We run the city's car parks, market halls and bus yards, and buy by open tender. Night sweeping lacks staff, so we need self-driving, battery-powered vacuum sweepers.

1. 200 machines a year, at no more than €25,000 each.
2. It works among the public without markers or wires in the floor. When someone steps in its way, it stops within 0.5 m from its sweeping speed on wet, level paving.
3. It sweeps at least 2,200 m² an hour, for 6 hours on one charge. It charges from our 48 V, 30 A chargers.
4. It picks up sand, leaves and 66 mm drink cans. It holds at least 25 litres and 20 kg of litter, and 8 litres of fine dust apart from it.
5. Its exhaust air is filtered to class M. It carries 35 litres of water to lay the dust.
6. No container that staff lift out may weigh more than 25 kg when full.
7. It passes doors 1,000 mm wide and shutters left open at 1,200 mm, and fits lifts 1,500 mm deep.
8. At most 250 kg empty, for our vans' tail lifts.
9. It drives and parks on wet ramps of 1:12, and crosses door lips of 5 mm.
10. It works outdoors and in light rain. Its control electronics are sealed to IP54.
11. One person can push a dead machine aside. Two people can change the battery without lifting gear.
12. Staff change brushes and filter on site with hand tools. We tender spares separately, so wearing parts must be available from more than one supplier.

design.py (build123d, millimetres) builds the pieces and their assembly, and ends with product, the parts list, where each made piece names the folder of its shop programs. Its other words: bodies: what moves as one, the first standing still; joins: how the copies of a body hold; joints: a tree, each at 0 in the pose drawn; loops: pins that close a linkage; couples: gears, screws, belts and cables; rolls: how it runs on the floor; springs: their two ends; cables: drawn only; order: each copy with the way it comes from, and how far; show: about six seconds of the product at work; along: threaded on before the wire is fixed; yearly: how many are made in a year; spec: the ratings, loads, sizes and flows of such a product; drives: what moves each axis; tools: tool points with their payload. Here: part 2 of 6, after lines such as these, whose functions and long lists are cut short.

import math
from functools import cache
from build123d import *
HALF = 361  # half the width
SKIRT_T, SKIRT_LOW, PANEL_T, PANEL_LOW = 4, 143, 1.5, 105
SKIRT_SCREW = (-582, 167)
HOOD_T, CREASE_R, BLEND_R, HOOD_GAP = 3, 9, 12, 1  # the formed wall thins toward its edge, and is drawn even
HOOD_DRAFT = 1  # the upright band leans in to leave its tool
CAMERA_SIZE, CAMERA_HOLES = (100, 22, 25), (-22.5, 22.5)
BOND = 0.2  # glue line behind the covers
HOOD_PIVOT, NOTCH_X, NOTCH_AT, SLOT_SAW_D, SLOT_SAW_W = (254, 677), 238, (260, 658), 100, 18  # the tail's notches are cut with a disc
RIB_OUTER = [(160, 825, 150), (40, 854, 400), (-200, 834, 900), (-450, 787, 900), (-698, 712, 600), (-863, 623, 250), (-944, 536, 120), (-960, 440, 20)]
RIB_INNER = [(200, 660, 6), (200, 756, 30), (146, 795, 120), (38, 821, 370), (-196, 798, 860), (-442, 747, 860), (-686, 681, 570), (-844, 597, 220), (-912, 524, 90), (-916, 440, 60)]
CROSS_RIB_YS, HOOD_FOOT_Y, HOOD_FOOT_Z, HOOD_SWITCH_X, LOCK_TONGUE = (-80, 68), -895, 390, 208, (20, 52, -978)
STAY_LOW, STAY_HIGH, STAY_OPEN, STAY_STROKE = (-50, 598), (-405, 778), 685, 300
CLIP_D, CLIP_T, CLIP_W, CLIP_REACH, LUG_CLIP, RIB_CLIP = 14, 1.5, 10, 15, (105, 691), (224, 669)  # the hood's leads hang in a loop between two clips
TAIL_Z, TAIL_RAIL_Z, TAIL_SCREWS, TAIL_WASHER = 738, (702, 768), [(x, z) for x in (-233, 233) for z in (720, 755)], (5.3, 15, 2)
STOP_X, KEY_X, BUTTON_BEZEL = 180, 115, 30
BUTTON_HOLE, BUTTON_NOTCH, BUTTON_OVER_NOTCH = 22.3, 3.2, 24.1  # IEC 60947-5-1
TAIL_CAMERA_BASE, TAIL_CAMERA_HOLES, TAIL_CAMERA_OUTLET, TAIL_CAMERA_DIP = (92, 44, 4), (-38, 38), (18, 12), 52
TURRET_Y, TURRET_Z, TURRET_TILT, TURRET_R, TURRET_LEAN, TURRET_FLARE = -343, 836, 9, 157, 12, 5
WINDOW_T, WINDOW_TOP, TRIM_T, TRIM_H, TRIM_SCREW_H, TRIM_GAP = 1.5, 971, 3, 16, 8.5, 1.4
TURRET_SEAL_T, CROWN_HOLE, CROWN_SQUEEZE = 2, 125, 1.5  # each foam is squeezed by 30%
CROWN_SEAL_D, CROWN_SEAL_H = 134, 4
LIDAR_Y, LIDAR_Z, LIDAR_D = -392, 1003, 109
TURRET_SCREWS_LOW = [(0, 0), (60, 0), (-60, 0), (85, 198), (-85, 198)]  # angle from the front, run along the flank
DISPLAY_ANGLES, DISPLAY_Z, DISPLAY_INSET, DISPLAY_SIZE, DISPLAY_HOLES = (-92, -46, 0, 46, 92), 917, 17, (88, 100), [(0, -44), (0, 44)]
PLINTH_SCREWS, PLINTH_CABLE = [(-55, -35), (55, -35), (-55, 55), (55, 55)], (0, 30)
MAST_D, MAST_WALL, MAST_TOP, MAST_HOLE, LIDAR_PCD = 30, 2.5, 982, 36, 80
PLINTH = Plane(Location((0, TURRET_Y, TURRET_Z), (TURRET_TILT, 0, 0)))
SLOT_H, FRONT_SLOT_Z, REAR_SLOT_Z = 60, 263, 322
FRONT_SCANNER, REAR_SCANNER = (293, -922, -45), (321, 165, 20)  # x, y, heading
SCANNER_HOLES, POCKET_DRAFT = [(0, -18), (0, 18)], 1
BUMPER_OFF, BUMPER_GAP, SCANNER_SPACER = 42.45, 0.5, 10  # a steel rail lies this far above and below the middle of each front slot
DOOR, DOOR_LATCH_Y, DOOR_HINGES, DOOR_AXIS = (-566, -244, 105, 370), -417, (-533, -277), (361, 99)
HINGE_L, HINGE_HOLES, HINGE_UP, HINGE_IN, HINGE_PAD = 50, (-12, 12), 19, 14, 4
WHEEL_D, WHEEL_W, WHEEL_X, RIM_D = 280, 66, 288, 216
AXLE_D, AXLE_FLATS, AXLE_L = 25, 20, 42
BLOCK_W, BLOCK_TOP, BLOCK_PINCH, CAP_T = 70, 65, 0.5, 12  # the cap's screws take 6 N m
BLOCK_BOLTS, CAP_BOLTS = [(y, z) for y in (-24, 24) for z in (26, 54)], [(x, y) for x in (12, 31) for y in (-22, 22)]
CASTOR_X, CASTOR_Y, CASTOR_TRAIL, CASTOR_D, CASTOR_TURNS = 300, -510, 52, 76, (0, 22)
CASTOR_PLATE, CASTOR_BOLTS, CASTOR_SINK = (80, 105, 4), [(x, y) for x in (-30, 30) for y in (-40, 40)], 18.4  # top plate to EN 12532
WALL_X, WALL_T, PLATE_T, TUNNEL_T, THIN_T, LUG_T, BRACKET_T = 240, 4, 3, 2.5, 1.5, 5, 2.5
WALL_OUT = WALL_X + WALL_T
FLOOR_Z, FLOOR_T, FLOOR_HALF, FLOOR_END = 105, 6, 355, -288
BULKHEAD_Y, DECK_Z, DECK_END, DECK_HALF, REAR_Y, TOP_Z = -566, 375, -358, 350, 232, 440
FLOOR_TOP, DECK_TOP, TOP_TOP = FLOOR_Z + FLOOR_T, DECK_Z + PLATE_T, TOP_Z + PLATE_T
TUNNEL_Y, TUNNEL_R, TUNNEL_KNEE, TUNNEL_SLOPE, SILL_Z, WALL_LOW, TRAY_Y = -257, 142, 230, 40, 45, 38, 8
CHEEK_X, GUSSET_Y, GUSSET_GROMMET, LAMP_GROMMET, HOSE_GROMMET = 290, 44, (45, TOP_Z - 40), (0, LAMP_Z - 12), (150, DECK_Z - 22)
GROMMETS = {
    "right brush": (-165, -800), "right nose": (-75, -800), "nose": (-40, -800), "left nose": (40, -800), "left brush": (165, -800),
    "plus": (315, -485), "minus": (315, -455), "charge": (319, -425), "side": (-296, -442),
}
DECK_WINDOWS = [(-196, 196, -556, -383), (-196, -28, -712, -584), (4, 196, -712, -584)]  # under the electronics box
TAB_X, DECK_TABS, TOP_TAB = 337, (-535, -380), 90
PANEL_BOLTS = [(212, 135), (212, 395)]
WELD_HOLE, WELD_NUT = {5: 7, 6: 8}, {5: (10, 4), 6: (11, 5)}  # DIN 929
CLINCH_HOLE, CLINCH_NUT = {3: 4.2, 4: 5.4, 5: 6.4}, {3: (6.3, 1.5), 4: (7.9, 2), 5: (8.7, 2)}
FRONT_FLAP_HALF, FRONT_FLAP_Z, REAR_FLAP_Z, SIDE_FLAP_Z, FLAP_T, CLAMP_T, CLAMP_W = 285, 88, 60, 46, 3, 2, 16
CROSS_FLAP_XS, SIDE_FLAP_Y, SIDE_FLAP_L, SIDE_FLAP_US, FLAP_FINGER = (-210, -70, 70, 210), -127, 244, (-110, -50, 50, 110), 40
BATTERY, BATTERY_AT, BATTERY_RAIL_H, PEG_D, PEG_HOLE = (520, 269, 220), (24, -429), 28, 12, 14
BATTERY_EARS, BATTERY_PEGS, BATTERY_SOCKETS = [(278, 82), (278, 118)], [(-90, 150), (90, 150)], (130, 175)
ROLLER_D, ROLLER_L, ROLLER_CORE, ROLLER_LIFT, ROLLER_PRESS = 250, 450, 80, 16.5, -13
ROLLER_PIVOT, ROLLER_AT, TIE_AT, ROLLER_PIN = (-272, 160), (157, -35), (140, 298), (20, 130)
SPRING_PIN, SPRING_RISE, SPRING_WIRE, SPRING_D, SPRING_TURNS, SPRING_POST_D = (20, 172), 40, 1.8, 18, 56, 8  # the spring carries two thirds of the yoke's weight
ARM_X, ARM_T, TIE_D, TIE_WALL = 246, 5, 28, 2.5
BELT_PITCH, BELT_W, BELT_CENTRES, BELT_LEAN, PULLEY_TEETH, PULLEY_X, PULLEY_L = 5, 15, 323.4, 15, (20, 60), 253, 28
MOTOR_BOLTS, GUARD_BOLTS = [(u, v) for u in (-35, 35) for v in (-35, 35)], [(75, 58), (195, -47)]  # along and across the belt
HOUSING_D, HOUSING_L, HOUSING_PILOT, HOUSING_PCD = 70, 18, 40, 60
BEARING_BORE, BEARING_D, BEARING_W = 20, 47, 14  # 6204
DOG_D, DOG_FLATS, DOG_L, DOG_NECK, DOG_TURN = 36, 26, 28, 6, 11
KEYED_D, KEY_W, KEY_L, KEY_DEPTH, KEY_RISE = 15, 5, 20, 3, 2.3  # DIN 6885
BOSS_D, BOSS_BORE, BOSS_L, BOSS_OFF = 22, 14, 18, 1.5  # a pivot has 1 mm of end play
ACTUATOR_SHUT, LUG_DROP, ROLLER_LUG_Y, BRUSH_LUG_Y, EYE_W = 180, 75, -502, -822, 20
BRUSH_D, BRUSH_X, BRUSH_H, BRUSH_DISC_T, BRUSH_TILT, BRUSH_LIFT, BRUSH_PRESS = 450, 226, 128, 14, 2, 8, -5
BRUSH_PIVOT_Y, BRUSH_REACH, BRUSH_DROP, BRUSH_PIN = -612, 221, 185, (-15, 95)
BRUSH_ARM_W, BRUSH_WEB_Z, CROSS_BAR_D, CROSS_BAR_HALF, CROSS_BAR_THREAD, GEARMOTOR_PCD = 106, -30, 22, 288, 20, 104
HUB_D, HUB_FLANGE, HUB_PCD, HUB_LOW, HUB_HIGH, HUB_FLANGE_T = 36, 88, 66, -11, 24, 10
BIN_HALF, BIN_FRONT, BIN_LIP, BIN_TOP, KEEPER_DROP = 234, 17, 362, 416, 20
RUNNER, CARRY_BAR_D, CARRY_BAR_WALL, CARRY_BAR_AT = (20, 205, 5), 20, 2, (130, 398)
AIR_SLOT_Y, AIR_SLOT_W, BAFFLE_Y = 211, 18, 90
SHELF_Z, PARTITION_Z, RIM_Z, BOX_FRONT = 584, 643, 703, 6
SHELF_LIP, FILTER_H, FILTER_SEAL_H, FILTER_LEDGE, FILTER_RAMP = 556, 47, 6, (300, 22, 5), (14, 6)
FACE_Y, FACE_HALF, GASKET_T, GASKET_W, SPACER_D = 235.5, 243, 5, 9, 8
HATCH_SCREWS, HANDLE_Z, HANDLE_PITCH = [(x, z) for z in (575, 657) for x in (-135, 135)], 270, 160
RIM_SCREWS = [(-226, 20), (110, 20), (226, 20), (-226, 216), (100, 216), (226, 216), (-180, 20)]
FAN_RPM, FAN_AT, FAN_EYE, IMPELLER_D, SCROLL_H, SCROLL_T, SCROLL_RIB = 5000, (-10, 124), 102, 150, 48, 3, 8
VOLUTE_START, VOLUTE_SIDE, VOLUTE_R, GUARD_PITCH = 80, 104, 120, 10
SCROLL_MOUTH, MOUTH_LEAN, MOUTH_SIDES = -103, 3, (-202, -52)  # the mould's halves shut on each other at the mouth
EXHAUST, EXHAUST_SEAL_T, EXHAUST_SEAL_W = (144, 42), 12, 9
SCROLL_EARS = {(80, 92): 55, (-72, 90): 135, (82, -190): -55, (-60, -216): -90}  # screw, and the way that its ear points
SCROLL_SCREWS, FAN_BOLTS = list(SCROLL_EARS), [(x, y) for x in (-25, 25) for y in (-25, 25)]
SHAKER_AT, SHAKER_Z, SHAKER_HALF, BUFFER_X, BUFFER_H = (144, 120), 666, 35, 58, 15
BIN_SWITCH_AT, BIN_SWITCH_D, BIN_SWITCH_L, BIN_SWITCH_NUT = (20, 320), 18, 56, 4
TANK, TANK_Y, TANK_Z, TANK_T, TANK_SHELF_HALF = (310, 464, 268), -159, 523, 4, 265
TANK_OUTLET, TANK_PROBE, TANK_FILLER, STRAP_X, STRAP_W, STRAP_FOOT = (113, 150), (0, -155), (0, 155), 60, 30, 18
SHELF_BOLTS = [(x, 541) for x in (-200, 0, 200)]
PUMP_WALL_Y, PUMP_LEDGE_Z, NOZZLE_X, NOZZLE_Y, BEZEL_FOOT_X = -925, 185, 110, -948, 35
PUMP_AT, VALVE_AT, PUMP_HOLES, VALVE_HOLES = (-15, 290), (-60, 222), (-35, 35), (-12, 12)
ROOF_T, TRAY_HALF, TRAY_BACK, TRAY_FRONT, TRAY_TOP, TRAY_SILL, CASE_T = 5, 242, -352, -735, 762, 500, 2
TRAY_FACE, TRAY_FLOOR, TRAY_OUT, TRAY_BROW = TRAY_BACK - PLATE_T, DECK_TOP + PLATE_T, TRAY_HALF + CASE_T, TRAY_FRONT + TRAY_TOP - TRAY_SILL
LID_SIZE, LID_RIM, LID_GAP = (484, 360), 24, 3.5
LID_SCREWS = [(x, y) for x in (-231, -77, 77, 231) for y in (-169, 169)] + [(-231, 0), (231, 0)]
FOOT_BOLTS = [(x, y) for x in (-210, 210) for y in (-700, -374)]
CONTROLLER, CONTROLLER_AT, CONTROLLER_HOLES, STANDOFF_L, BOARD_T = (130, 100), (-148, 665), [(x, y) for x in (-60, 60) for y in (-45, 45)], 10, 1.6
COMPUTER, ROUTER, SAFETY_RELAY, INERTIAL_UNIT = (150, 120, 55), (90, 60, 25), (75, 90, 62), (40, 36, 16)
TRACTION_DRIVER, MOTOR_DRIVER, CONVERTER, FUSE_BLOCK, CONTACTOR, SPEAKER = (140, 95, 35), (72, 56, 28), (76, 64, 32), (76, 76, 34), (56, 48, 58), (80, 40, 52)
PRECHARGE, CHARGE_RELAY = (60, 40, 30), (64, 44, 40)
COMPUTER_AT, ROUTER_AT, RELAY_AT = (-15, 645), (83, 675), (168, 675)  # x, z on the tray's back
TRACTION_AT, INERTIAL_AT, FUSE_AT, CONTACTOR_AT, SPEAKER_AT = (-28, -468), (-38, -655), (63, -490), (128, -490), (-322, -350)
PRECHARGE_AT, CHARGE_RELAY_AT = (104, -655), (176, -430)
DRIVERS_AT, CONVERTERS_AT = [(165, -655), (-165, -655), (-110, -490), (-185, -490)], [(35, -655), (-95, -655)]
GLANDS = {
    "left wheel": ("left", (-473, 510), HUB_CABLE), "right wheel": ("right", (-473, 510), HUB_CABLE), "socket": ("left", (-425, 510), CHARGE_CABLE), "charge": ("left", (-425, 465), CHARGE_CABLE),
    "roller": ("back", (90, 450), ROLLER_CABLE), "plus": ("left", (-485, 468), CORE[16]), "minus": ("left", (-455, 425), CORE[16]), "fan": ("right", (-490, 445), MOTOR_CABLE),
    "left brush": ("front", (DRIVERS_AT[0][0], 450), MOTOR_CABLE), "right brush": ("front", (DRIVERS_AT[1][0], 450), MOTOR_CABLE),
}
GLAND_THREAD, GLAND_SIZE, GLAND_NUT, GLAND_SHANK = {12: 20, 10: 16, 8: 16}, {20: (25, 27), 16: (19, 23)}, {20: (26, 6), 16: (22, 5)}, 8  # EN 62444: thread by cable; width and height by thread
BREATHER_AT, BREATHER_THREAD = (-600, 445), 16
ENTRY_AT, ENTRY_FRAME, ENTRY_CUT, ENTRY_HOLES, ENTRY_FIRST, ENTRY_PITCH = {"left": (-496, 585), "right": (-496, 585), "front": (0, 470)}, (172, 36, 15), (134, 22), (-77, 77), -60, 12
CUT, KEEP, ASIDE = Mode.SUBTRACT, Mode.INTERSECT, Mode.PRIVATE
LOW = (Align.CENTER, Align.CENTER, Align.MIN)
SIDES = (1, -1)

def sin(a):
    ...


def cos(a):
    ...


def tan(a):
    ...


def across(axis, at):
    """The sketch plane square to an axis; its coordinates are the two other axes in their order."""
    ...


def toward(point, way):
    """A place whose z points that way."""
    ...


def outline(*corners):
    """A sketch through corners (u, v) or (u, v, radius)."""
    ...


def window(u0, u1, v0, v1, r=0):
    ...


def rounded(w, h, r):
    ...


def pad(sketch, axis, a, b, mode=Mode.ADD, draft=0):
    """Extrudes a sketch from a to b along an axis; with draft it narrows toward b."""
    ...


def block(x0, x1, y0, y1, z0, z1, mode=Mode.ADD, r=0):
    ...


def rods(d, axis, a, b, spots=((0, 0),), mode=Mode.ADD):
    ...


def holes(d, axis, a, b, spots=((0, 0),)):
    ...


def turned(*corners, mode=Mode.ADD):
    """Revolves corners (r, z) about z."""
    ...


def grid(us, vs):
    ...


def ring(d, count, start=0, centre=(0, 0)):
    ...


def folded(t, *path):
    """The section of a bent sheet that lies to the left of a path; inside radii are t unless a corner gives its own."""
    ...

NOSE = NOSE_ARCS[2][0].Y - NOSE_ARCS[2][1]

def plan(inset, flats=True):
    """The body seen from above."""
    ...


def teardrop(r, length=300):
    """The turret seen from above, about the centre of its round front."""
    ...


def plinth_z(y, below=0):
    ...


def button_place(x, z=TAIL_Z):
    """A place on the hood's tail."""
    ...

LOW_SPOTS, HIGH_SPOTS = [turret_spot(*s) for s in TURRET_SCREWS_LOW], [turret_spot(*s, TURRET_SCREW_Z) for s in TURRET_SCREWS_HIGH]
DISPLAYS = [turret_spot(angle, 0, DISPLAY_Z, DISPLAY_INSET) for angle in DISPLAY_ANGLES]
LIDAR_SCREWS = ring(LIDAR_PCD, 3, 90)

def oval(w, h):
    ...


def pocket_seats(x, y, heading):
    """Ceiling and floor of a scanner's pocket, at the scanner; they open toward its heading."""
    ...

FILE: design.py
def make_crown_seal():
    """Grips the edge of the turret's opening, whose top is z = 0. It presses on the pedestal's round side, so it seals at whatever height the turret stands."""
    bore, hole, rim, under = PEDESTAL_D / 2 - CROWN_SQUEEZE, CROWN_HOLE / 2, CROWN_SEAL_D / 2, -TRIM_T - WINDOW_T
    with BuildPart() as seal:
        turned((bore, CROWN_SEAL_H), (bore + 2, CROWN_SEAL_H), (rim, 0.8), (rim, 0), (hole, 0), (hole, under), (hole + 1.5, under), (hole - 0.5, under - 2), (bore + 2, under - 2), (bore, under))
    return seal.part


CARRIER_T = 2
CARRIER_TABS = [spot * Pos(0, 0, -WINDOW_T - (0 if flank else 0.1)) for spot, (_, flank) in zip(LOW_SPOTS[1:], TURRET_SCREWS_LOW[1:])]
DISPLAY_STANDOFFS = [place * Pos(u, v, -STANDOFF_L) for place in DISPLAYS for u, v in DISPLAY_HOLES]


def make_display_carrier():
    """A floor with five tall tabs for the display boards and four short ones for the turret's screws; z = 0 is the plinth."""
    local = PLINTH.location.inverse()

    def tab(spot, width, over, leg):
        face = Plane(local * spot)
        out, lean = Vector(face.z_dir.X, face.z_dir.Y).normalized(), 90 - face.z_dir.get_angle(Vector(0, 0, 1))
        root, length = Vector(face.origin.X, face.origin.Y) + out * face.origin.Z * tan(lean), face.origin.Z / cos(lean) + over
        section = folded(CARRIER_T, (-leg, 0), (0, 0), (-length * sin(lean), length * cos(lean)))
        extrude(Plane(root, x_dir=out, z_dir=(out.Y, -out.X, 0)) * section, width / 2, both=True)

    with BuildPart() as carrier:
        pad(teardrop(110, 75), "z", 0, CARRIER_T)
        block(-14, 14, 60, 200, 0, CARRIER_T)
        for place in DISPLAYS:
            tab(place * Pos(0, 0, CARRIER_T - STANDOFF_L), 28, 52, 34)
        for spot, (_, flank) in zip(CARRIER_TABS, TURRET_SCREWS_LOW[1:]):
            tab(spot, 10, 6, 174 if flank else 55)
        with Locations(*[local * spot for spot in CARRIER_TABS + DISPLAY_STANDOFFS]):
            Cylinder(CLINCH_HOLE[3] / 2, 10, mode=CUT)
        holes(5.5, "z", 0, CARRIER_T, PLINTH_SCREWS)
        holes(40, "z", 0, CARRIER_T, [PLINTH_CABLE, (0, LIDAR_Y - TURRET_Y)])
    return carrier.part


PEDESTAL_D, PEDESTAL_BORE, SOCKET_D, SOCKET_BORE, SOCKET_L, SOCKET_SCREWS = 118, 24, 46, MAST_D + 0.6, 27, (45, 135)
PEDESTAL_SEAT, PEDESTAL_CHAMFER = MAST_TOP - LIDAR_Z, 3
PEDESTAL_UNDER, PEDESTAL_END = -18, PEDESTAL_SEAT - SOCKET_L
MAST_SCREWS = [Rot(0, 0, angle) * toward((0, 0, PEDESTAL_SEAT - SOCKET_L / 2), (1, 0, 0)) for angle in SOCKET_SCREWS]


def make_pedestal():
    """Carries the lidar on z = 0. Its socket seats on the mast's end, and two set screws lock it; its bore passes the lidar's plug."""
    rim, hub, bore = PEDESTAL_D / 2, SOCKET_D / 2, PEDESTAL_BORE / 2
    with BuildPart() as pedestal:
        turned((bore, 0), (rim - PEDESTAL_CHAMFER, 0), (rim, -PEDESTAL_CHAMFER), (rim, PEDESTAL_UNDER), (hub, PEDESTAL_UNDER), (hub, PEDESTAL_END), (bore, PEDESTAL_END))
        holes(SOCKET_BORE, "z", PEDESTAL_END, PEDESTAL_SEAT)
        holes(4.5, "z", PEDESTAL_UNDER, 0, LIDAR_SCREWS)
        with Locations(*MAST_SCREWS):
            Cylinder(3, SOCKET_D, align=LOW, mode=CUT)
    return pedestal.part


def bare_board(size, spots):
    with BuildPart() as board:
        block(-size[0] / 2, size[0] / 2, -size[1] / 2, size[1] / 2, 0, BOARD_T)
        holes(3.2, "z", 0, BOARD_T, spots)
    return board.part


def make_display_board():
    return bare_board(DISPLAY_SIZE, DISPLAY_HOLES)


def make_controller_board():
    return bare_board(CONTROLLER, CONTROLLER_HOLES)


# ---------------------------------------------------------------- chassis
def swung(point, angle):
    """Where a point of the roller's yoke lies, as (y, z), when the yoke is lifted by an angle."""
    return ROLLER_PIVOT[0] + point[0] * cos(angle) - point[1] * sin(angle), ROLLER_PIVOT[1] + point[0] * sin(angle) + point[1] * cos(angle)


def swing_slot(point, width):
    with BuildSketch() as slot:
        SlotArc(Edge.make_three_point_arc(*[swung(point, angle) for angle in (ROLLER_PRESS, 0, ROLLER_LIFT)]), width)
    return slot.sketch


def roof_z(y):
    return TUNNEL_KNEE + (y - TUNNEL_Y) * tan(TUNNEL_SLOPE)


def roof_y(z):
    return TUNNEL_Y + (z - TUNNEL_KNEE) / tan(TUNNEL_SLOPE)


@cache
def side_wall():
    """What both walls share, from x = 0 to their thickness."""
    with BuildPart() as wall:
        pad(outline(
            (BULKHEAD_Y, FLOOR_TOP), (TUNNEL_Y - TUNNEL_T, FLOOR_TOP), (TUNNEL_Y - TUNNEL_T, WALL_LOW), (TRAY_Y, WALL_LOW), (REAR_Y, SILL_Z - 1), (REAR_Y, TOP_Z),
            (roof_y(TOP_Z - 6), TOP_Z), (-190, roof_z(-190) + 6, 30), (-275, DECK_Z - 10), (-310, DECK_Z), (BULKHEAD_Y, DECK_Z),
        ), "x", 0, WALL_T)
        pad(swing_slot(ROLLER_AT, HOUSING_D + 5), "x", 0, WALL_T, CUT)
        holes(10.1, "x", 0, WALL_T, [ROLLER_PIVOT])
        holes(9, "x", 0, WALL_T, [(y, WHEEL_D / 2 + z) for y, z in BLOCK_BOLTS])
        holes(5.8, "x", 0, WALL_T, PANEL_BOLTS)
        holes(4, "x", 0, WALL_T, [(SIDE_FLAP_Y + u, SIDE_FLAP_Z) for u in SIDE_FLAP_US])
    return wall.part


def make_left_wall():
    with BuildPart() as wall:
        add(side_wall())
        pad(window(BULKHEAD_Y - 20, FLOOR_END, 0, FLOOR_TOP + BATTERY[2] + 3, 5), "x", 0, WALL_T, CUT)  # the battery slides through
        holes(BIN_SWITCH_D + 0.5, "x", 0, WALL_T, [BIN_SWITCH_AT])
    return wall.part


def make_right_wall():
    with BuildPart() as wall:
        add(side_wall())
        pad(swing_slot(ROLLER_PIN, 22), "x", 0, WALL_T, CUT)
        pad(outline((-345, DECK_Z + 5), (-312, 318, 15), (-180, 310), (-180, DECK_Z + 5)), "x", 0, WALL_T, CUT)  # clears the weld of the spring's post
        holes(18, "x", 0, WALL_T, [(ROLLER_LUG_Y, DECK_Z - LUG_DROP)])  # way in for the actuator's pin
        holes(PEG_HOLE, "x", 0, WALL_T, [(BATTERY_AT[1] + y, FLOOR_TOP + z) for y, z in BATTERY_PEGS])
        pad(window(-520, -340, 145, 225, 25), "x", 0, WALL_T, CUT)
    return wall.part


def ears(size, at):
    """The two screw holes of a cased unit that lies along v."""
    return [(at[0], at[1] + s * (size[0] / 2 + 7)) for s in SIDES]


BATTERY_SCREWS = [(BATTERY_AT[0] + x, BATTERY_AT[1] + y) for x, y in BATTERY_EARS]
CASTOR_SCREWS = [(s * CASTOR_X + x, CASTOR_Y + y) for s in SIDES for x, y in CASTOR_BOLTS]
SILL_SCREWS = [(DOOR_AXIS[0] - HINGE_IN, y + u) for y, u in grid(DOOR_HINGES, HINGE_HOLES)]
DECK_UNITS = [(TRACTION_DRIVER, TRACTION_AT), (INERTIAL_UNIT, INERTIAL_AT), (FUSE_BLOCK, FUSE_AT), (CONTACTOR, CONTACTOR_AT), (PRECHARGE, PRECHARGE_AT), (CHARGE_RELAY, CHARGE_RELAY_AT), *[(MOTOR_DRIVER, at) for at in DRIVERS_AT], *[(CONVERTER, at) for at in CONVERTERS_AT]]
DECK_SCREWS = [spot for unit in DECK_UNITS for spot in ears(*unit)]
TRAY_SCREWS = [spot for unit in ((COMPUTER, COMPUTER_AT), (ROUTER, ROUTER_AT), (SAFETY_RELAY, RELAY_AT)) for spot in ears(*unit)]
STRAP_SCREWS = grid([s * (TANK[1] / 2 + STRAP_FOOT) for s in SIDES], (TANK_Y - STRAP_X, TANK_Y + STRAP_X))
STANDOFFS = [(CONTROLLER_AT[0] + x, CONTROLLER_AT[1] + z) for x, z in CONTROLLER_HOLES]


def make_floor_plate():
    """Carries the battery, the castors and the battery door's hinges."""
    front, wing = BULKHEAD_Y - 10, DOOR_HINGES[1] + HINGE_L / 2 + 2
    with BuildPart() as floor:
        pad(outline((-FLOOR_HALF, front, 4), (FLOOR_HALF, front, 4), (FLOOR_HALF, wing, 4), (320, wing, 8), (305, FLOOR_END + 20, 8), (-FLOOR_HALF, FLOOR_END + 20, 4)), "z", FLOOR_Z, FLOOR_TOP)
        for x0, x1 in ((-190, -25), (25, 120)):
            block(x0, x1, -500, -350, FLOOR_Z, FLOOR_TOP, CUT, r=25)
        with Locations(*[(x, y, FLOOR_TOP) for x, y in CASTOR_SCREWS]):
            CounterSinkHole(9 / 2, CASTOR_SINK / 2, counter_sink_angle=90)  # the battery slides over these heads
        holes(6, "z", FLOOR_Z, FLOOR_TOP, BATTERY_SCREWS)
        holes(4, "z", FLOOR_Z, FLOOR_TOP, SILL_SCREWS + ears(SPEAKER, SPEAKER_AT))
    return floor.part


def make_battery_rail():
    """Stiffens the floor under the battery's opening; with the bulkhead it guides the battery, and its flared end leads it in."""
    y = FLOOR_END - WALL_T
    with BuildPart() as rail:
        pad(folded(WALL_T, (-WALL_X, y), (295, y), (335, y + 12)), "z", FLOOR_TOP, FLOOR_TOP + BATTERY_RAIL_H)
    return rail.part


def make_bulkhead():
    half, lip = HALF - SKIRT_T - BOND, BULKHEAD_Y - 30
    with BuildPart() as bulkhead:
        pad(folded(PLATE_T, (half, lip), (half, BULKHEAD_Y), (-half, BULKHEAD_Y), (-half, lip)), "z", FLOOR_TOP, DECK_Z)
        holes(WELD_HOLE[5], "x", -HALF, HALF, [SKIRT_SCREW])
        holes(20, "y", BULKHEAD_Y - PLATE_T, BULKHEAD_Y, [HOSE_GROMMET])
    return bulkhead.part


def make_deck():
    """Carries the electronics box; the hood's lock hooks under its tongue."""
    half = [(DECK_HALF, DECK_END, 5), (DECK_HALF, -600), (318, -870, 40), (225, -940, 40)]
    x0, x1, tip = LOCK_TONGUE
    with BuildPart() as deck:
        pad(outline(*half, (x1 + 10, -940), (x1, tip, 4), (x0, tip, 4), (x0 - 10, -940), *[(-c[0], *c[1:]) for c in half[::-1]]), "z", DECK_Z, DECK_TOP)
        holes(20, "z", DECK_Z, DECK_TOP, GROMMETS.values())
        holes(10, "z", DECK_Z, DECK_TOP, grid((RIB_X, -RIB_X), [HOOD_FOOT_Y]))
        holes(BIN_SWITCH_D + 0.5, "z", DECK_Z, DECK_TOP, [(HOOD_SWITCH_X, HOOD_FOOT_Y)])
        holes(WELD_HOLE[6], "z", DECK_Z, DECK_TOP, FOOT_BOLTS)
        holes(WELD_HOLE[5], "z", DECK_Z, DECK_TOP, grid((TAB_X, -TAB_X), DECK_TABS))
        for opening in DECK_WINDOWS:
            block(*opening, DECK_Z, DECK_TOP, CUT, r=6)
    return deck.part


BRUSH_PIVOT_Z = (BRUSH_REACH + BRUSH_D / 2) * sin(BRUSH_TILT) + BRUSH_DROP * cos(BRUSH_TILT)


def make_nose_cheek():
    """Braces the deck, and carries the upper bumper rail and a pivot of the brush yoke."""
    back, low = BULKHEAD_Y - PLATE_T, FRONT_SLOT_Z + 39
    with BuildPart() as cheek:
        pad(outline((back, 140), (-640, 165, 20), (-687, low, 40), (-882, low, 4), (-882, DECK_Z), (back, DECK_Z)), "x", 0, WALL_T)
        pad(window(-855, -700, low + 22, DECK_Z - 16, 16), "x", 0, WALL_T, CUT)
        holes(BOSS_D + 0.2, "x", 0, WALL_T, [(BRUSH_PIVOT_Y, BRUSH_PIVOT_Z)])
    return cheek.part


RAIL_SEAT = pocket_seats(*FRONT_SCANNER)[0] * Pos(0, 0, 3 + SCANNER_SPACER)


def make_bumper_rail():
    """Backs the skirt from the bulkhead to the pump bracket. Two hold a scanner's pocket between them, and the upper one carries the scanner."""
    back, inner, front, half = BULKHEAD_Y - PLATE_T, CHEEK_X + WALL_T, PUMP_WALL_Y - PLATE_T, BRACKET_T / 2
    with BuildPart() as rail:
        pad(plan(SKIRT_T + BUMPER_GAP), "z", -half, half)
        pad(outline((inner, back), (340, back), (340, back - 34, 5), (400, back - 34), (400, NOSE), (80, NOSE), (80, front), (255, front, 20), (inner, -892, 20)), "z", -half, half, KEEP)
        pad(outline((inner + 14, -625, 8), (336, -625, 8), (325, -845, 6), (inner + 14, -845, 6)), "z", -half, half, CUT)
        pad(outline((140, front - 14, 8), (240, front - 14, 6), (240, front - 32, 6), (140, front - 42, 8)), "z", -half, half, CUT)
        holes(24, "z", -half, half, [(NOZZLE_X, NOZZLE_Y)])
        for d, spots in ((4, SCANNER_HOLES), (20, [(0, 0)])):
            holes(d, "z", -half, half, [tuple((RAIL_SEAT * Pos(*spot)).position)[:2] for spot in spots])
    return rail.part


def make_deck_spine():
    """Runs under the deck from the bulkhead to the pump bracket, and carries the brush lift's actuator."""
    back, y, z, low = BULKHEAD_Y - PLATE_T, BRUSH_LUG_Y, DECK_Z - LUG_DROP, DECK_Z - 35
    with BuildPart() as spine:
        pad(outline((back, DECK_Z), (back, low), (y + 35, low, 15), (y + 12, z + 22, 8), (y + 12, z - 13, 8), (y - 12, z - 13, 8), (y - 35, low, 20), (PUMP_WALL_Y, low), (PUMP_WALL_Y, DECK_Z)), "x", -EYE_W / 2 - LUG_T, -EYE_W / 2)
        holes(6.2, "x", -EYE_W, 0, [(y, z)])
    return spine.part


def make_pump_bracket():
    with BuildPart() as bracket:
        pad(folded(PLATE_T, (NOZZLE_Y - 14, PUMP_LEDGE_Z), (PUMP_WALL_Y, PUMP_LEDGE_Z), (PUMP_WALL_Y, DECK_Z)), "x", -NOZZLE_X - 18, NOZZLE_X + 18)
        holes(4.5, "y", PUMP_WALL_Y - PLATE_T, PUMP_WALL_Y, WATER_SCREWS)
        holes(20, "y", PUMP_WALL_Y - PLATE_T, PUMP_WALL_Y, [LAMP_GROMMET])
        holes(10.3, "z", PUMP_LEDGE_Z, PUMP_LEDGE_Z + PLATE_T, grid((NOZZLE_X, -NOZZLE_X), [NOZZLE_Y]))
        holes(WELD_HOLE[5], "z", PUMP_LEDGE_Z, PUMP_LEDGE_Z + PLATE_T, grid((BEZEL_FOOT_X, -BEZEL_FOOT_X), [NOZZLE_Y]))
    return bracket.part


WATER_SCREWS = [(at[0] + u, at[1]) for at, us in ((PUMP_AT, PUMP_HOLES), (VALVE_AT, VALVE_HOLES)) for u in us]


def make_actuator_lug():
    """One hangs under the deck for the roller's actuator and spring; two stand on the tank's shelf for the gas springs."""
    with BuildPart() as lug:
        pad(outline((-14, -13, 8), (12, -13, 8), (12, 24), (30, LUG_DROP), (-45, LUG_DROP)), "x", 0, LUG_T)
        holes(6.2, "x", 0, LUG_T, [(0, 0), (0, SPRING_RISE)])
    return lug.part


SPRING_POST = [(2.7, -LUG_T), (3, 0.3 - LUG_T), (3, 0), (SPRING_POST_D / 2, 0), (SPRING_POST_D / 2, 12), (6, 12), (6, 15)]


def make_spring_post():
    with BuildPart() as post:
        turned((0, -LUG_T), *SPRING_POST, (0, SPRING_POST[-1][1]))
    return post.part


def make_tunnel():
    """The baffle that leads the litter up over the roller and back into the bin."""
    top = TOP_Z - TUNNEL_T * cos(TUNNEL_SLOPE)
    with BuildPart() as tunnel:
        pad(folded(TUNNEL_T, (TUNNEL_Y, FRONT_FLAP_Z - 14), (TUNNEL_Y, TUNNEL_KNEE, TUNNEL_R), (roof_y(top), top)), "x", -WALL_X, WALL_X)
        holes(WELD_HOLE[5], "y", TUNNEL_Y - TUNNEL_T, TUNNEL_Y, grid(CROSS_FLAP_XS, [FRONT_FLAP_Z]))
    return tunnel.part


def make_bin_tray():
    with BuildPart() as tray:
        pad(folded(TUNNEL_T, (TRAY_Y, REAR_FLAP_Z + 9), (TRAY_Y, SILL_Z), (REAR_Y, SILL_Z)), "x", -WALL_X, WALL_X)
        holes(WELD_HOLE[5], "y", TRAY_Y, TRAY_Y + TUNNEL_T, grid(CROSS_FLAP_XS, [REAR_FLAP_Z]))
    return tray.part


def make_top_plate():
    """Roofs the bin; its slots at the far end pass the dusty air, its flange keeps the bin's latch and its wings carry the side panels."""
    half = [(WALL_OUT + 8, -14), (DECK_HALF, GUSSET_Y - 18, 5), (DECK_HALF, TOP_TAB + 22, 5), (WALL_OUT + 8, 185), (WALL_OUT - 0.5, 185), (WALL_OUT - 0.5, REAR_Y - 12)]
    with BuildPart() as top:
        pad(folded(PLATE_T, (0, TOP_Z), (REAR_Y - PLATE_T, TOP_Z), (REAR_Y - PLATE_T, TOP_Z - KEEPER_DROP)), "x", 0.5 - WALL_X, WALL_X - 0.5)
        pad(outline(*half, *[(-c[0], *c[1:]) for c in half[::-1]]), "z", TOP_Z, TOP_TOP)
        for x in (-174, -58, 58, 174):
            pad(Pos(x, AIR_SLOT_Y) * oval(106, AIR_SLOT_W), "z", TOP_Z, TOP_TOP, CUT)
        holes(WELD_HOLE[5], "z", TOP_Z, TOP_TOP, grid((TAB_X, -TAB_X), [TOP_TAB]))
    return top.part


def make_air_baffle():
    """Its sloping nose turns the thrown litter down into the bin; the air leaves through its screen, behind the throw."""
    low = TOP_Z - KEEPER_DROP
    rise = KEEPER_DROP - THIN_T * cos(45)
    with BuildPart() as baffle:
        pad(folded(THIN_T, (BAFFLE_Y - rise, low + rise), (BAFFLE_Y, low), (REAR_Y - PLATE_T, low)), "x", -WALL_X, WALL_X)
        with BuildSketch(across("z", low)):
            with Locations((0, 168)):
                with GridLocations(12, 0, 38, 1):
                    SlotOverall(90, 6, rotation=90)
        extrude(amount=THIN_T, mode=CUT)
        block(-12, 12, REAR_Y - 14, REAR_Y + 5, low, low + THIN_T, CUT, r=2)  # for the latch's bolt
    return baffle.part


def make_bin_runner():
    """The bin glides on two, and between two more."""
    wide, long, t = RUNNER
    with BuildPart() as runner:
        pad(outline((0, 0), (long, 0), (long, 1), (long - 8, t), (0, t)), "x", -wide / 2, wide / 2)
    return runner.part


def make_gusset():
    """Stiffens a wall beside the axle; drawn from the wall outward."""
    with BuildPart() as gusset:
        pad(outline((0, 65), (10, 65), (38, 110), (38, 300, 40), (100, TOP_Z - 25), (100, TOP_Z), (0, TOP_Z)), "y", -PLATE_T / 2, PLATE_T / 2)
        holes(20, "y", -PLATE_T, PLATE_T, [GUSSET_GROMMET])
    return gusset.part


def make_pivot_boss():
    r, bore = BOSS_D / 2, BOSS_BORE / 2
    with BuildPart() as boss:
        turned((bore + 0.5, 0), (r - 0.5, 0), (r, 0.5), (r, BOSS_L), (bore, BOSS_L), (bore, 0.5))
    return boss.part


def make_axle_block():
    """The hub motor's axle lies in its groove, and stands a little proud for the cap to squeeze."""
    low = BLOCK_PINCH - AXLE_FLATS / 2
    with BuildPart() as axle_block:
        block(0, AXLE_L, -BLOCK_W / 2, BLOCK_W / 2, low, BLOCK_TOP)
        block(0, AXLE_L, -AXLE_D / 2 - 0.1, AXLE_D / 2 + 0.1, low, AXLE_FLATS / 2, CUT)
        holes(8, "x", 0, 20, BLOCK_BOLTS)
        holes(6.8, "x", 0, AXLE_L, BLOCK_BOLTS)
        holes(8, "z", low, low + 17, CAP_BOLTS)
        holes(6.8, "z", low, low + 21, CAP_BOLTS)
    return axle_block.part


def make_axle_cap():
    with BuildPart() as cap:
        block(1, AXLE_L, -BLOCK_W / 2, BLOCK_W / 2, -CAP_T, 0, r=3)
        holes(9, "z", -CAP_T, 0, CAP_BOLTS)
    return cap.part


def strip(length, below, t, us, screw_d=5):
    """A flap or its clamp strip, about its row of screw holes."""
    with BuildPart() as piece:
        block(-length / 2, length / 2, -below, CLAMP_W / 2, 0, t, r=2)
        holes(screw_d + 0.8, "z", 0, t, grid(us, [0]))
    return piece.part


def make_front_flap():
    """Ahead of the roller it is slit into fingers, which give way to bulky litter one by one."""
    with BuildPart() as flap:
        add(strip(2 * FRONT_FLAP_HALF, FRONT_FLAP_Z - 8, FLAP_T, CROSS_FLAP_XS))
        with BuildSketch():
            with Locations((0, -FRONT_FLAP_Z)):
                with GridLocations(FLAP_FINGER, 0, 2 * WALL_X // FLAP_FINGER, 1):
                    SlotOverall(2 * (FRONT_FLAP_Z - 14), 3, rotation=90)
        extrude(amount=FLAP_T, mode=CUT)
    return flap.part


def make_rear_flap():
    return strip(2 * WALL_X - 2, REAR_FLAP_Z - 2, FLAP_T, CROSS_FLAP_XS)


def make_side_flap():
    return strip(SIDE_FLAP_L, SIDE_FLAP_Z - 5, FLAP_T, SIDE_FLAP_US, 4)  # with the wall's foot it shuts the open gap ahead of the wheel


def make_cross_clamp_strip():
    return strip(2 * WALL_X - 2, CLAMP_W / 2, CLAMP_T, CROSS_FLAP_XS)


def make_side_clamp_strip():
    return strip(SIDE_FLAP_L, CLAMP_W / 2, CLAMP_T, SIDE_FLAP_US, 4)


# ---------------------------------------------------------------- hood frame and electronics box
HINGE_X = WALL_X + THIN_T + WALL_T
RIB_X = HINGE_X + 2


def make_hinge_lug():
    """Welded to the side of the filter box; its origin is the hood's pivot."""
    clip = Vector(LUG_CLIP) - Vector(HOOD_PIVOT)
    with BuildPart() as lug:
        pad(outline((12, -12, 10), (12, 12, 10), (-28, 12), (-40, 22), (clip.X - 12, 22, 4), (clip.X - 12, 2, 4), (-90, -12, 4)), "x", 0, WALL_T)
        holes(10.1, "x", 0, WALL_T)
        holes(3, "x", 0, WALL_T, [clip])
    return lug.part


def make_hood_rib():
    """An arch under the hood's skin, from its hinge to its foot on the deck."""
    (y, z), foot = HOOD_PIVOT, HOOD_FOOT_Z + PLATE_T
    tail = [(*tuple((button_place(0, level) * Pos(0, 0, -HOOD_T - PLATE_T)).position)[1:], r) for level, r in ((z + 17, 3), (774, 25))]
    with BuildPart() as rib:
        pad(outline((y + 17, z - 17, 16), (y + 17, z + 17, 16), *tail, *RIB_OUTER, (-948, foot), (-912, foot), *RIB_INNER[::-1]), "x", 0, PLATE_T)
        holes(BOSS_D + 0.2, "x", 0, PLATE_T, [HOOD_PIVOT])
        holes(6.2, "x", 0, PLATE_T, [STAY_HIGH])
        holes(3, "x", 0, PLATE_T, [RIB_CLIP])
    return rib.part

def make_cross_rib():
    """Joins the ribs under the roof plate; z = 0 is the plinth."""
    top = -HOOD_T - ROOF_T
    half = [(80, top), (RIB_X, top - 28), (RIB_X, top - 46), (80, top - 30, 100)]
    with BuildPart() as rib:
        pad(outline(*half, *[(-c[0], *c[1:]) for c in half[::-1]]), "y", -PLATE_T / 2, PLATE_T / 2)
    return rib.part


def make_nose_rib():
    """Joins the ribs behind the camera, which is screwed to it through its pocket."""
    with BuildPart() as rib:
        pad(window(-RIB_X, RIB_X, -15, 15), "y", 0, PLATE_T)
        holes(4, "y", 0, PLATE_T, grid(CAMERA_HOLES, [0]))
        holes(10, "y", 0, PLATE_T)  # clears the scar of the pocket's gate
    return rib.part


def on_rail(x, z=TAIL_Z):
    return -x, (z - TAIL_Z) / cos(HOOD_DRAFT)


def make_tail_rail():
    """Joins the ribs inside the hood's tail, which is screwed to it. The stop button and the key clamp only its steel, and its notches keep them from turning."""
    half, (low, top) = RIB_X + 2 * PLATE_T, TAIL_RAIL_Z
    with BuildPart() as rail:
        block(-half, half, low - TAIL_Z, top - TAIL_Z, -PLATE_T, 0, r=3)
        pad(Pos(on_rail(*EXHAUST_AT)) * rounded(*EXHAUST, 2), "z", -PLATE_T, 0, CUT)
        for x in (STOP_X, KEY_X):
            holes(BUTTON_HOLE, "z", -PLATE_T, 0, [on_rail(x)])
            pad(Pos(on_rail(x)) * window(-BUTTON_NOTCH / 2, BUTTON_NOTCH / 2, 0, BUTTON_OVER_NOTCH - BUTTON_HOLE / 2), "z", -PLATE_T, 0, CUT)
        holes(TAIL_CAMERA_OUTLET[0] + 0.4, "z", -PLATE_T, 0)
        holes(WELD_HOLE[5], "z", -PLATE_T, 0, [on_rail(*spot) for spot in TAIL_SCREWS] + grid(TAIL_CAMERA_HOLES, [0]))
    return rail.part


def make_hood_foot():
    """Its hole finds the cone of a buffer on the deck; the left one damps the hood's switch."""
    with BuildPart() as foot:
        block(HOOD_SWITCH_X - RIB_X - 16, 18, -56, 18, -PLATE_T / 2, PLATE_T / 2, r=6)
        holes(16, "z", -PLATE_T, PLATE_T)
    return foot.part


def make_roof_plate():
    """Lies under the hood's plinth; the mast passes through it upright."""
    with BuildPart() as roof:
        pad(window(-80, 80, CROSS_RIB_YS[0] - 8, CROSS_RIB_YS[1] + 8, 5), "z", -ROOF_T, 0)
        mast = PLINTH.to_local_coords(Vector(0, LIDAR_Y, plinth_z(LIDAR_Y, HOOD_T + ROOF_T / 2)))
        pad(Pos(0, mast.Y) * Rot(0, 0, 90) * oval(MAST_D + 1.5, MAST_D + 0.3), "z", -ROOF_T, 0, CUT)
        holes(5, "z", -ROOF_T, 0, PLINTH_SCREWS)
        holes(40, "z", -ROOF_T, 0, [PLINTH_CABLE])
    return roof.part


MAST_L = 175


def tube_length(d, wall, length):
    with BuildPart() as tube:
        rods(d, "z", 0, length)
        holes(d - 2 * wall, "z", 0, length)
    return tube.part


def make_mast():
    return tube_length(MAST_D, MAST_WALL, MAST_L)


def cable_ways(wall, axis, a, b):
    """The holes for the glands and the entry frame in one wall of the box."""
    for where, spot, d in GLANDS.values():
        if where == wall:
            holes(GLAND_THREAD[d] + 0.3, axis, a, b, [spot])
    if wall in ENTRY_AT:
        u, z = ENTRY_AT[wall]
        pad(Pos(u, z) * rounded(*ENTRY_CUT, 3), axis, a, b, CUT)
        holes(CLINCH_HOLE[4], axis, a, b, [(u + step, z) for step in ENTRY_HOLES])


def make_electronics_tray():
    """Floor and back of the electronics box. It spreads the units' heat, and carries the front of the tank's shelf."""
    with BuildPart() as tray:
        pad(folded(PLATE_T, (TRAY_FRONT, DECK_TOP), (TRAY_BACK, DECK_TOP, 4), (TRAY_BACK, TRAY_TOP)), "x", -TRAY_HALF, TRAY_HALF)
        holes(7, "z", DECK_TOP, TRAY_FLOOR, FOOT_BOLTS)
        holes(CLINCH_HOLE[4], "z", DECK_TOP, TRAY_FLOOR, DECK_SCREWS)
        cable_ways("back", "y", TRAY_FACE, TRAY_BACK)
        holes(6.6, "y", TRAY_FACE, TRAY_BACK, SHELF_BOLTS)
        holes(CLINCH_HOLE[4], "y", TRAY_FACE, TRAY_BACK, TRAY_SCREWS)
        holes(CLINCH_HOLE[3], "y", TRAY_FACE, TRAY_BACK, STANDOFFS)
    return tray.part


LID = Plane((0, (TRAY_FRONT + TRAY_BROW) / 2, (TRAY_SILL + TRAY_TOP) / 2), x_dir=(1, 0, 0), z_dir=(0, -1, 1))


def lid_opening():
    return rounded(*[size - 2 * LID_RIM for size in LID_SIZE], 4)


def make_tray_front():
    """Roof, sloping rim and front wall of the box; its seams are welded tight."""
    with BuildPart() as front:
        pad(folded(CASE_T, (TRAY_FACE, TRAY_TOP), (TRAY_BROW, TRAY_TOP, 3), (TRAY_FRONT, TRAY_SILL, 3), (TRAY_FRONT, TRAY_FLOOR)), "x", -TRAY_HALF, TRAY_HALF)
        extrude(LID * lid_opening(), -CASE_T, mode=CUT)
        with Locations(*[LID.location * Pos(spot) for spot in LID_SCREWS]):
            Cylinder(CLINCH_HOLE[4] / 2, 3 * CASE_T, mode=CUT)
        cable_ways("front", "y", TRAY_FRONT, TRAY_FRONT + CASE_T)
    return front.part


def tray_end(wall):
    pad(outline((TRAY_FRONT, DECK_TOP), (TRAY_BACK, DECK_TOP, 7), (TRAY_BACK, TRAY_TOP), (TRAY_BROW, TRAY_TOP, 5), (TRAY_FRONT, TRAY_SILL, 5)), "x", 0, CASE_T)
    cable_ways(wall, "x", 0, CASE_T)


def make_left_tray_end():
    with BuildPart() as end:
        tray_end("left")
    return end.part


def make_right_tray_end():
    with BuildPart() as end:
        tray_end("right")
        holes(BREATHER_THREAD + 0.3, "x", 0, CASE_T, [BREATHER_AT])
    return end.part


def make_tray_lid():
    with BuildPart() as lid:
        pad(rounded(*LID_SIZE, 6), "z", 0, CASE_T)
        holes(4.8, "z", 0, CASE_T, LID_SCREWS)
    return lid.part


def make_lid_gasket():
    """A frame of closed-cell foam under the lid, which is z = 0. It is squeezed by 30% when the lid is screwed down on its spacers."""
    with BuildPart() as frame:
        pad(rounded(*LID_SIZE, 6), "z", -GASKET_T, 0)
        pad(lid_opening(), "z", -GASKET_T, 0, CUT)
        holes(SPACER_D, "z", -GASKET_T, 0, LID_SCREWS)
    return frame.part


# ---------------------------------------------------------------- roller yoke
def on_belt(along, aside=0):
    """A place on the drive arm, from the roller toward the motor."""
    return ROLLER_AT[0] - along * sin(BELT_LEAN) - aside * cos(BELT_LEAN), ROLLER_AT[1] + along * cos(BELT_LEAN) - aside * sin(BELT_LEAN)


MOTOR_AT = on_belt(BELT_CENTRES)
MOTOR_SCREWS = [on_belt(BELT_CENTRES + u, v) for u, v in MOTOR_BOLTS]
HOUSING_SCREWS = ring(HOUSING_PCD, 4, 45, ROLLER_AT)
ARM_FOOT = [(-17, 22, 12), (-17, -16, 14), (ROLLER_AT[0] - 28, ROLLER_AT[1] - 56, 40), (ROLLER_AT[0] + 56, ROLLER_AT[1] - 56, 50)]


def arm_holes():
    holes(BOSS_D + 0.2, "x", 0, ARM_T)
    holes(HOUSING_PILOT + 0.3, "x", 0, ARM_T, [ROLLER_AT])
    holes(5.5, "x", 0, ARM_T, HOUSING_SCREWS)
    holes(TIE_D + 0.3, "x", 0, ARM_T, [TIE_AT])


def make_idler_arm():
    with BuildPart() as arm:
        pad(outline(*ARM_FOOT, (TIE_AT[0] + 26, TIE_AT[1] + 26, 20), (TIE_AT[0] - 22, TIE_AT[1] + 26, 20), (100, 50, 50)), "x", 0, ARM_T)
        arm_holes()
    return arm.part


def make_drive_arm():
    with BuildPart() as arm:
        pad(outline(*ARM_FOOT, (TIE_AT[0] + 26, TIE_AT[1] + 20, 20), (*on_belt(BELT_CENTRES + 50, -48), 10), (*on_belt(BELT_CENTRES + 50, 48), 10), (ROLLER_PIN[0] - 16, ROLLER_PIN[1] + 4, 20)), "x", 0, ARM_T)
        arm_holes()
        for spots, d in (([MOTOR_AT], 42), (MOTOR_SCREWS, 6.6)):  # the motor slides to tighten the belt
            for spot in spots:
                pad(Pos(*spot) * Rot(0, 0, 90 + BELT_LEAN) * oval(d + 8, d), "x", 0, ARM_T, CUT)
        holes(6.2, "x", 0, ARM_T, [ROLLER_PIN, SPRING_PIN])
        holes(5, "x", 0, ARM_T, [on_belt(*spot) for spot in GUARD_BOLTS])
    return arm.part


TIE_L = 2 * (ARM_X + ARM_T)


def make_tie_tube():
    return tube_length(TIE_D, TIE_WALL, TIE_L)


def make_bearing_housing():
    """The 6204 goes in at z = 0, N7; the pilot sits in the arm."""
    r, pilot = HOUSING_D / 2, HOUSING_PILOT / 2
    with BuildPart() as housing:
        turned(*HOUSING_BORE, (12, HOUSING_L + 4), (pilot - 0.5, HOUSING_L + 4), (pilot, HOUSING_L + 3.5), (pilot, HOUSING_L), (r, HOUSING_L), (r, 0.5), (r - 0.5, 0))
        holes(5, "z", 0, HOUSING_L, ring(HOUSING_PCD, 4, 45))
    return housing.part


HOUSING_BORE = [(BEARING_D / 2 + 0.5, 0), (BEARING_D / 2 - 0.01, 0.5), (BEARING_D / 2 - 0.01, BEARING_W), (19, BEARING_W), (19, BEARING_W + 1), (12.5, BEARING_W + 1), (12, BEARING_W + 1.5)]
BEARING_X = ARM_X - HOUSING_L
DOG_Z = -DOG_NECK - DOG_L / 2
SPINDLE_ROOT = [(DOG_D / 2 - 1, -DOG_NECK - DOG_L), (DOG_D / 2, 1 - DOG_NECK - DOG_L), (DOG_D / 2, -DOG_NECK), (12.5, -DOG_NECK), (12.5, 0), (10.005, 0)]  # seat 20 k6
IDLER_SPINDLE = SPINDLE_ROOT + [(10.005, BEARING_W), (9, BEARING_W + 1)]
PULLEY_SEAT = PULLEY_X - BEARING_X
DRIVE_SPINDLE = SPINDLE_ROOT + [(10.005, BEARING_W), (9.5, BEARING_W + 1), (9.5, PULLEY_SEAT), (7.49, PULLEY_SEAT), (7.49, PULLEY_SEAT + PULLEY_L - 0.5), (7, PULLEY_SEAT + PULLEY_L)]


def spindle(profile):
    """A stub whose flatted dog sits in a slot in the roller's end; z = 0 is the bearing's shoulder."""
    with BuildPart() as stub:
        turned((0, profile[0][1]), *profile, (0, profile[-1][1]))
        for s in SIDES:
            block(-DOG_D, DOG_D, s * DOG_FLATS / 2, s * DOG_D, -DOG_NECK - DOG_L, -DOG_NECK, CUT)
        holes(6, "x", -DOG_D, DOG_D, [(0, DOG_Z)])
    return stub.part


def make_idler_spindle():
    return spindle(IDLER_SPINDLE)


def make_drive_spindle():
    with BuildPart() as stub:
        add(spindle(DRIVE_SPINDLE))
        pad(Pos(0, PULLEY_SEAT + PULLEY_L / 2) * Rot(0, 0, 90) * oval(KEY_L, KEY_W), "y", KEYED_D / 2 - KEY_DEPTH, KEYED_D, CUT)
    return stub.part


def belt_loop(r0, r1, centres=BELT_CENTRES):
    """The outline round a circle at the origin and one at the motor's distance along x."""
    a = math.degrees(math.asin((r0 - r1) / centres))
    p, q = (r0 * sin(a), r0 * cos(a)), (centres + r1 * sin(a), r1 * cos(a))
    with BuildSketch() as loop:
        with BuildLine():
            ThreePointArc(p, (-r0, 0), (p[0], -p[1]))
            Line((p[0], -p[1]), (q[0], -q[1]))
            ThreePointArc((q[0], -q[1]), (centres + r1, 0), q)
            Line(q, p)
        make_face()
    return loop.sketch


GUARD_T, GUARD_CENTRES, EAR_T = 2.5, BELT_CENTRES + 3, 3


def guard_body(inset):
    with BuildPart() as body:
        pad(belt_loop(56 - inset, 23.5 - inset, GUARD_CENTRES), "z", 0, 34 - inset, draft=3)
        fillet(body.edges().group_by(Axis.Z)[-1], 3.5 - inset)
    return body.part


def guard_flange():
    """The brim that is left round the formed guard, with its two ears."""
    loop = belt_loop(58, 25, GUARD_CENTRES)
    with BuildSketch() as brim:
        add(loop)
        with Locations(*[(u, -v * 0.9) for u, v in GUARD_BOLTS]):
            SlotOverall(30, 18, rotation=90)
        fillet([v for v in brim.vertices() if any(abs(v.X - u) < 10 for u, _ in GUARD_BOLTS) and loop.distance_to(v) < 0.01], 3.5)
    return brim.sketch


def make_belt_guard():
    with BuildPart() as guard:
        add(guard_body(0))
        pad(guard_flange(), "z", 0, GUARD_T)
        add(guard_body(GUARD_T), mode=CUT)
        holes(5.8, "z", 0, GUARD_T, [(u, -v) for u, v in GUARD_BOLTS])
    return guard.part


# ---------------------------------------------------------------- brush yoke
def make_cross_bar():
    with BuildPart() as bar:
        rods(CROSS_BAR_D, "z", 0, 2 * CROSS_BAR_HALF)
        for end, way in ((0, 1), (2 * CROSS_BAR_HALF, -1)):
            holes(10, "z", end, end + way * CROSS_BAR_THREAD)
            holes(8.5, "z", end, end + way * (CROSS_BAR_THREAD + 3.5))
    return bar.part


def make_brush_arm():
    """A channel from the cross bar, at its origin, to the gearmotor."""
    half, tip = BRUSH_ARM_W / 2, -BRUSH_REACH - 47
    with BuildPart() as arm:
        pad(folded(PLATE_T, (-half, 22), (-half, BRUSH_WEB_Z), (half, BRUSH_WEB_Z), (half, 22)), "y", tip, 22)
        pad(outline((tip, BRUSH_WEB_Z + 18), (-BRUSH_REACH, BRUSH_WEB_Z + 18), (-30, 22), (tip, 22)), "x", -half, half, CUT)
        holes(CROSS_BAR_D + 0.3, "x", -half, half)
        holes(40.4, "z", BRUSH_WEB_Z, 0, [(0, -BRUSH_REACH)])
        holes(6.6, "z", BRUSH_WEB_Z, 0, ring(GEARMOTOR_PCD, 4, 45, (0, -BRUSH_REACH)))
    return arm.part


def make_lift_lever():
    y, z = BRUSH_PIN
    with BuildPart() as lever:
        pad(outline((-20, -20, 16), (24, -20, 16), (y + 11, z + 12, 9), (y - 12, z + 12, 9)), "x", 0, LUG_T)
        holes(CROSS_BAR_D + 0.3, "x", 0, LUG_T)
        holes(6.2, "x", 0, LUG_T, [BRUSH_PIN])
    return lever.part


def make_brush_hub():
    """The driver plate: the brush sits on its pilot, under z = 0."""
    r, bore, rim = HUB_D / 2, KEYED_D / 2, HUB_FLANGE / 2
    with BuildPart() as hub:
        turned((bore, HUB_LOW), (r - 1, HUB_LOW), (r, HUB_LOW + 1), (r, 0), (rim, 0), (rim, HUB_FLANGE_T), (r, HUB_FLANGE_T), (r, HUB_HIGH - 1), (r - 1, HUB_HIGH), (bore + 0.5, HUB_HIGH), (bore, HUB_HIGH - 0.5))
        block(0, bore + KEY_RISE, -KEY_W / 2, KEY_W / 2, HUB_LOW, HUB_HIGH, CUT)
        holes(8, "z", 0, HUB_FLANGE_T, ring(HUB_PCD, 3))
    return hub.part


# ---------------------------------------------------------------- bins, filter box and fan
def make_filter_box():
    with BuildPart() as box:
        pad(folded(THIN_T, (WALL_X, REAR_Y), (WALL_X, BOX_FRONT), (-WALL_X, BOX_FRONT), (-WALL_X, REAR_Y)), "z", TOP_TOP, RIM_Z)
        holes(WELD_HOLE[5], "y", 0, BOX_FRONT, SHELF_BOLTS)
    return box.part


def filter_floor(section, z):
    with BuildPart() as plate:
        pad(section, "x", -WALL_X, WALL_X)
        block(22 - WALL_X, WALL_X - 22, BOX_FRONT + 22, REAR_Y - 24, z, z + PLATE_T, CUT, r=10)
        chamfer(plate.edges().filter_by(Axis.Z).group_by(Axis.Y)[0], 2)
    return plate.part


def make_filter_shelf():
    """The filter slides in on it; its flange keeps the dust box's latch and takes the hatch's lower screws."""
    with BuildPart() as shelf:
        add(filter_floor(folded(PLATE_T, (BOX_FRONT, SHELF_Z), (REAR_Y - PLATE_T, SHELF_Z), (REAR_Y - PLATE_T, SHELF_LIP)), SHELF_Z))
        holes(WELD_HOLE[5], "y", REAR_Y - PLATE_T, REAR_Y, HATCH_SCREWS[:2])
    return shelf.part


def make_filter_ledge():
    """The filter slides in clear of its seat. One ledge on the shelf and one on the hatch then wedge it up, and squeeze its seal."""
    wide, deep, t = FILTER_LEDGE
    with BuildPart() as ledge:
        block(-wide / 2, wide / 2, 0, deep, 0, t)
    return ledge.part


def make_filter_partition():
    """The filter seals against it; its flange shuts the clean side at the rear."""
    with BuildPart() as partition:
        add(filter_floor(folded(PLATE_T, (BOX_FRONT, PARTITION_Z), (REAR_Y, PARTITION_Z), (REAR_Y, RIM_Z)), PARTITION_Z))
        holes(WELD_HOLE[5], "y", REAR_Y - PLATE_T, REAR_Y, HATCH_SCREWS[2:])
    return partition.part


def make_filter_rim():
    with BuildPart() as rim:
        block(-WALL_X - 4, WALL_X + 4, BOX_FRONT - 6, REAR_Y, RIM_Z, RIM_Z + PLATE_T, r=4)
        block(26 - WALL_X, WALL_X - 26, BOX_FRONT + 26, REAR_Y - 28, RIM_Z, RIM_Z + PLATE_T, CUT, r=10)
        holes(WELD_HOLE[5], "z", RIM_Z, RIM_Z + PLATE_T, RIM_SCREWS)
        pad(Pos(FAN_SCREWS[-1]) * window(-8, 20, -8, 8, 4), "z", RIM_Z, RIM_Z + PLATE_T, CUT)  # clears a nut under the fan plate
    return rim.part


FAN_PLATE_Z = RIM_Z + PLATE_T
FAN_Z = FAN_PLATE_Z + PLATE_T
FAN = Pos(*FAN_AT, FAN_Z) * Rot(0, 0, -90)  # its mouth looks to the tail
FAN_SCREWS, EXHAUST_AT = [(FAN_AT[0] + v, FAN_AT[1] - u) for u, v in SCROLL_SCREWS], (FAN_AT[0] + sum(MOUTH_SIDES) / 2, FAN_Z + SCROLL_H / 2 + 1)
BUFFERS = [(SHAKER_AT[0] + s * BUFFER_X, SHAKER_AT[1]) for s in SIDES]
SHAKER_GROMMET = (SHAKER_AT[0] + 20, SHAKER_AT[1] - 55)


def make_fan_plate():
    with BuildPart() as plate:
        block(-WALL_X, WALL_X, BOX_FRONT - 6, FAN_AT[1] - SCROLL_MOUTH, FAN_PLATE_Z, FAN_Z, r=4)
        for v in range(-42, 43, 14):  # the fan's eye is a grille that keeps fingers out
            pad(Pos(FAN_AT[0], FAN_AT[1] + v) * oval(round(math.sqrt(FAN_EYE**2 - 4 * v**2)), 11), "z", FAN_PLATE_Z, FAN_Z, CUT)
        holes(20, "z", FAN_PLATE_Z, FAN_Z, [SHAKER_GROMMET])
        holes(5.8, "z", FAN_PLATE_Z, FAN_Z, RIM_SCREWS)
        holes(WELD_HOLE[5], "z", FAN_PLATE_Z, FAN_Z, FAN_SCREWS)
        holes(4.5, "z", FAN_PLATE_Z, FAN_Z, BUFFERS)
    return plate.part


def volute(grow):
    """The fan's room: a half circle and two quarter circles that widen toward the outlet at -x."""
    start, side, (far, tongue), r, top = VOLUTE_START + grow, VOLUTE_SIDE + grow, MOUTH_SIDES, VOLUTE_R + grow, SCROLL_H + grow
    with BuildSketch() as wide:
        with BuildLine():
            RadiusArc((0, far - grow), (r, far + VOLUTE_R), -r)
            Line((r, far + VOLUTE_R), (r, side - r))
            RadiusArc((r, side - r), (0, side), -r)
            ThreePointArc((0, side), (-(start + side) / 2, (side - start) / 2), (0, -start))
            Line((0, -start), (0, far - grow))
        make_face()
        add(window(SCROLL_MOUTH - 5, 0, far - grow, tongue + grow))
    with BuildPart() as room:
        pad(wide.sketch, "z", 0, top, draft=1.5)
        fillet(room.edges().group_by(Axis.Z)[-1], SCROLL_T / 2 + grow)
        split(bisect_by=Plane((SCROLL_MOUTH, 0, 0), z_dir=(cos(MOUTH_LEAN), 0, -sin(MOUTH_LEAN))))
    return room.part


def make_fan_scroll():
    top = SCROLL_H + SCROLL_T
    with BuildPart() as scroll:
        add(volute(SCROLL_T))
        for spot, heading in SCROLL_EARS.items():
            pad(Pos(spot) * Rot(0, 0, heading) * Pos(-7, 0) * oval(30, 16), "z", 0, EAR_T, draft=2)
        add(volute(0), mode=CUT)
        for y in range(MOUTH_SIDES[0] + GUARD_PITCH, MOUTH_SIDES[1], GUARD_PITCH):  # finger guard
            pad(Pos(SCROLL_MOUTH + 11, y) * window(-4, 4, -1.3, 1.3), "z", SCROLL_H, 0, draft=0.6)
        for k in range(8):
            pad(Rot(0, 0, 45 * k) * window(44, VOLUTE_START, -1.4, 1.4), "z", top, top + SCROLL_RIB, draft=1)
        holes(30.4, "z", SCROLL_H, top)
        holes(4.5, "z", SCROLL_H, top, FAN_BOLTS)
        holes(5.8, "z", 0, EAR_T, SCROLL_SCREWS)
    return scroll.part
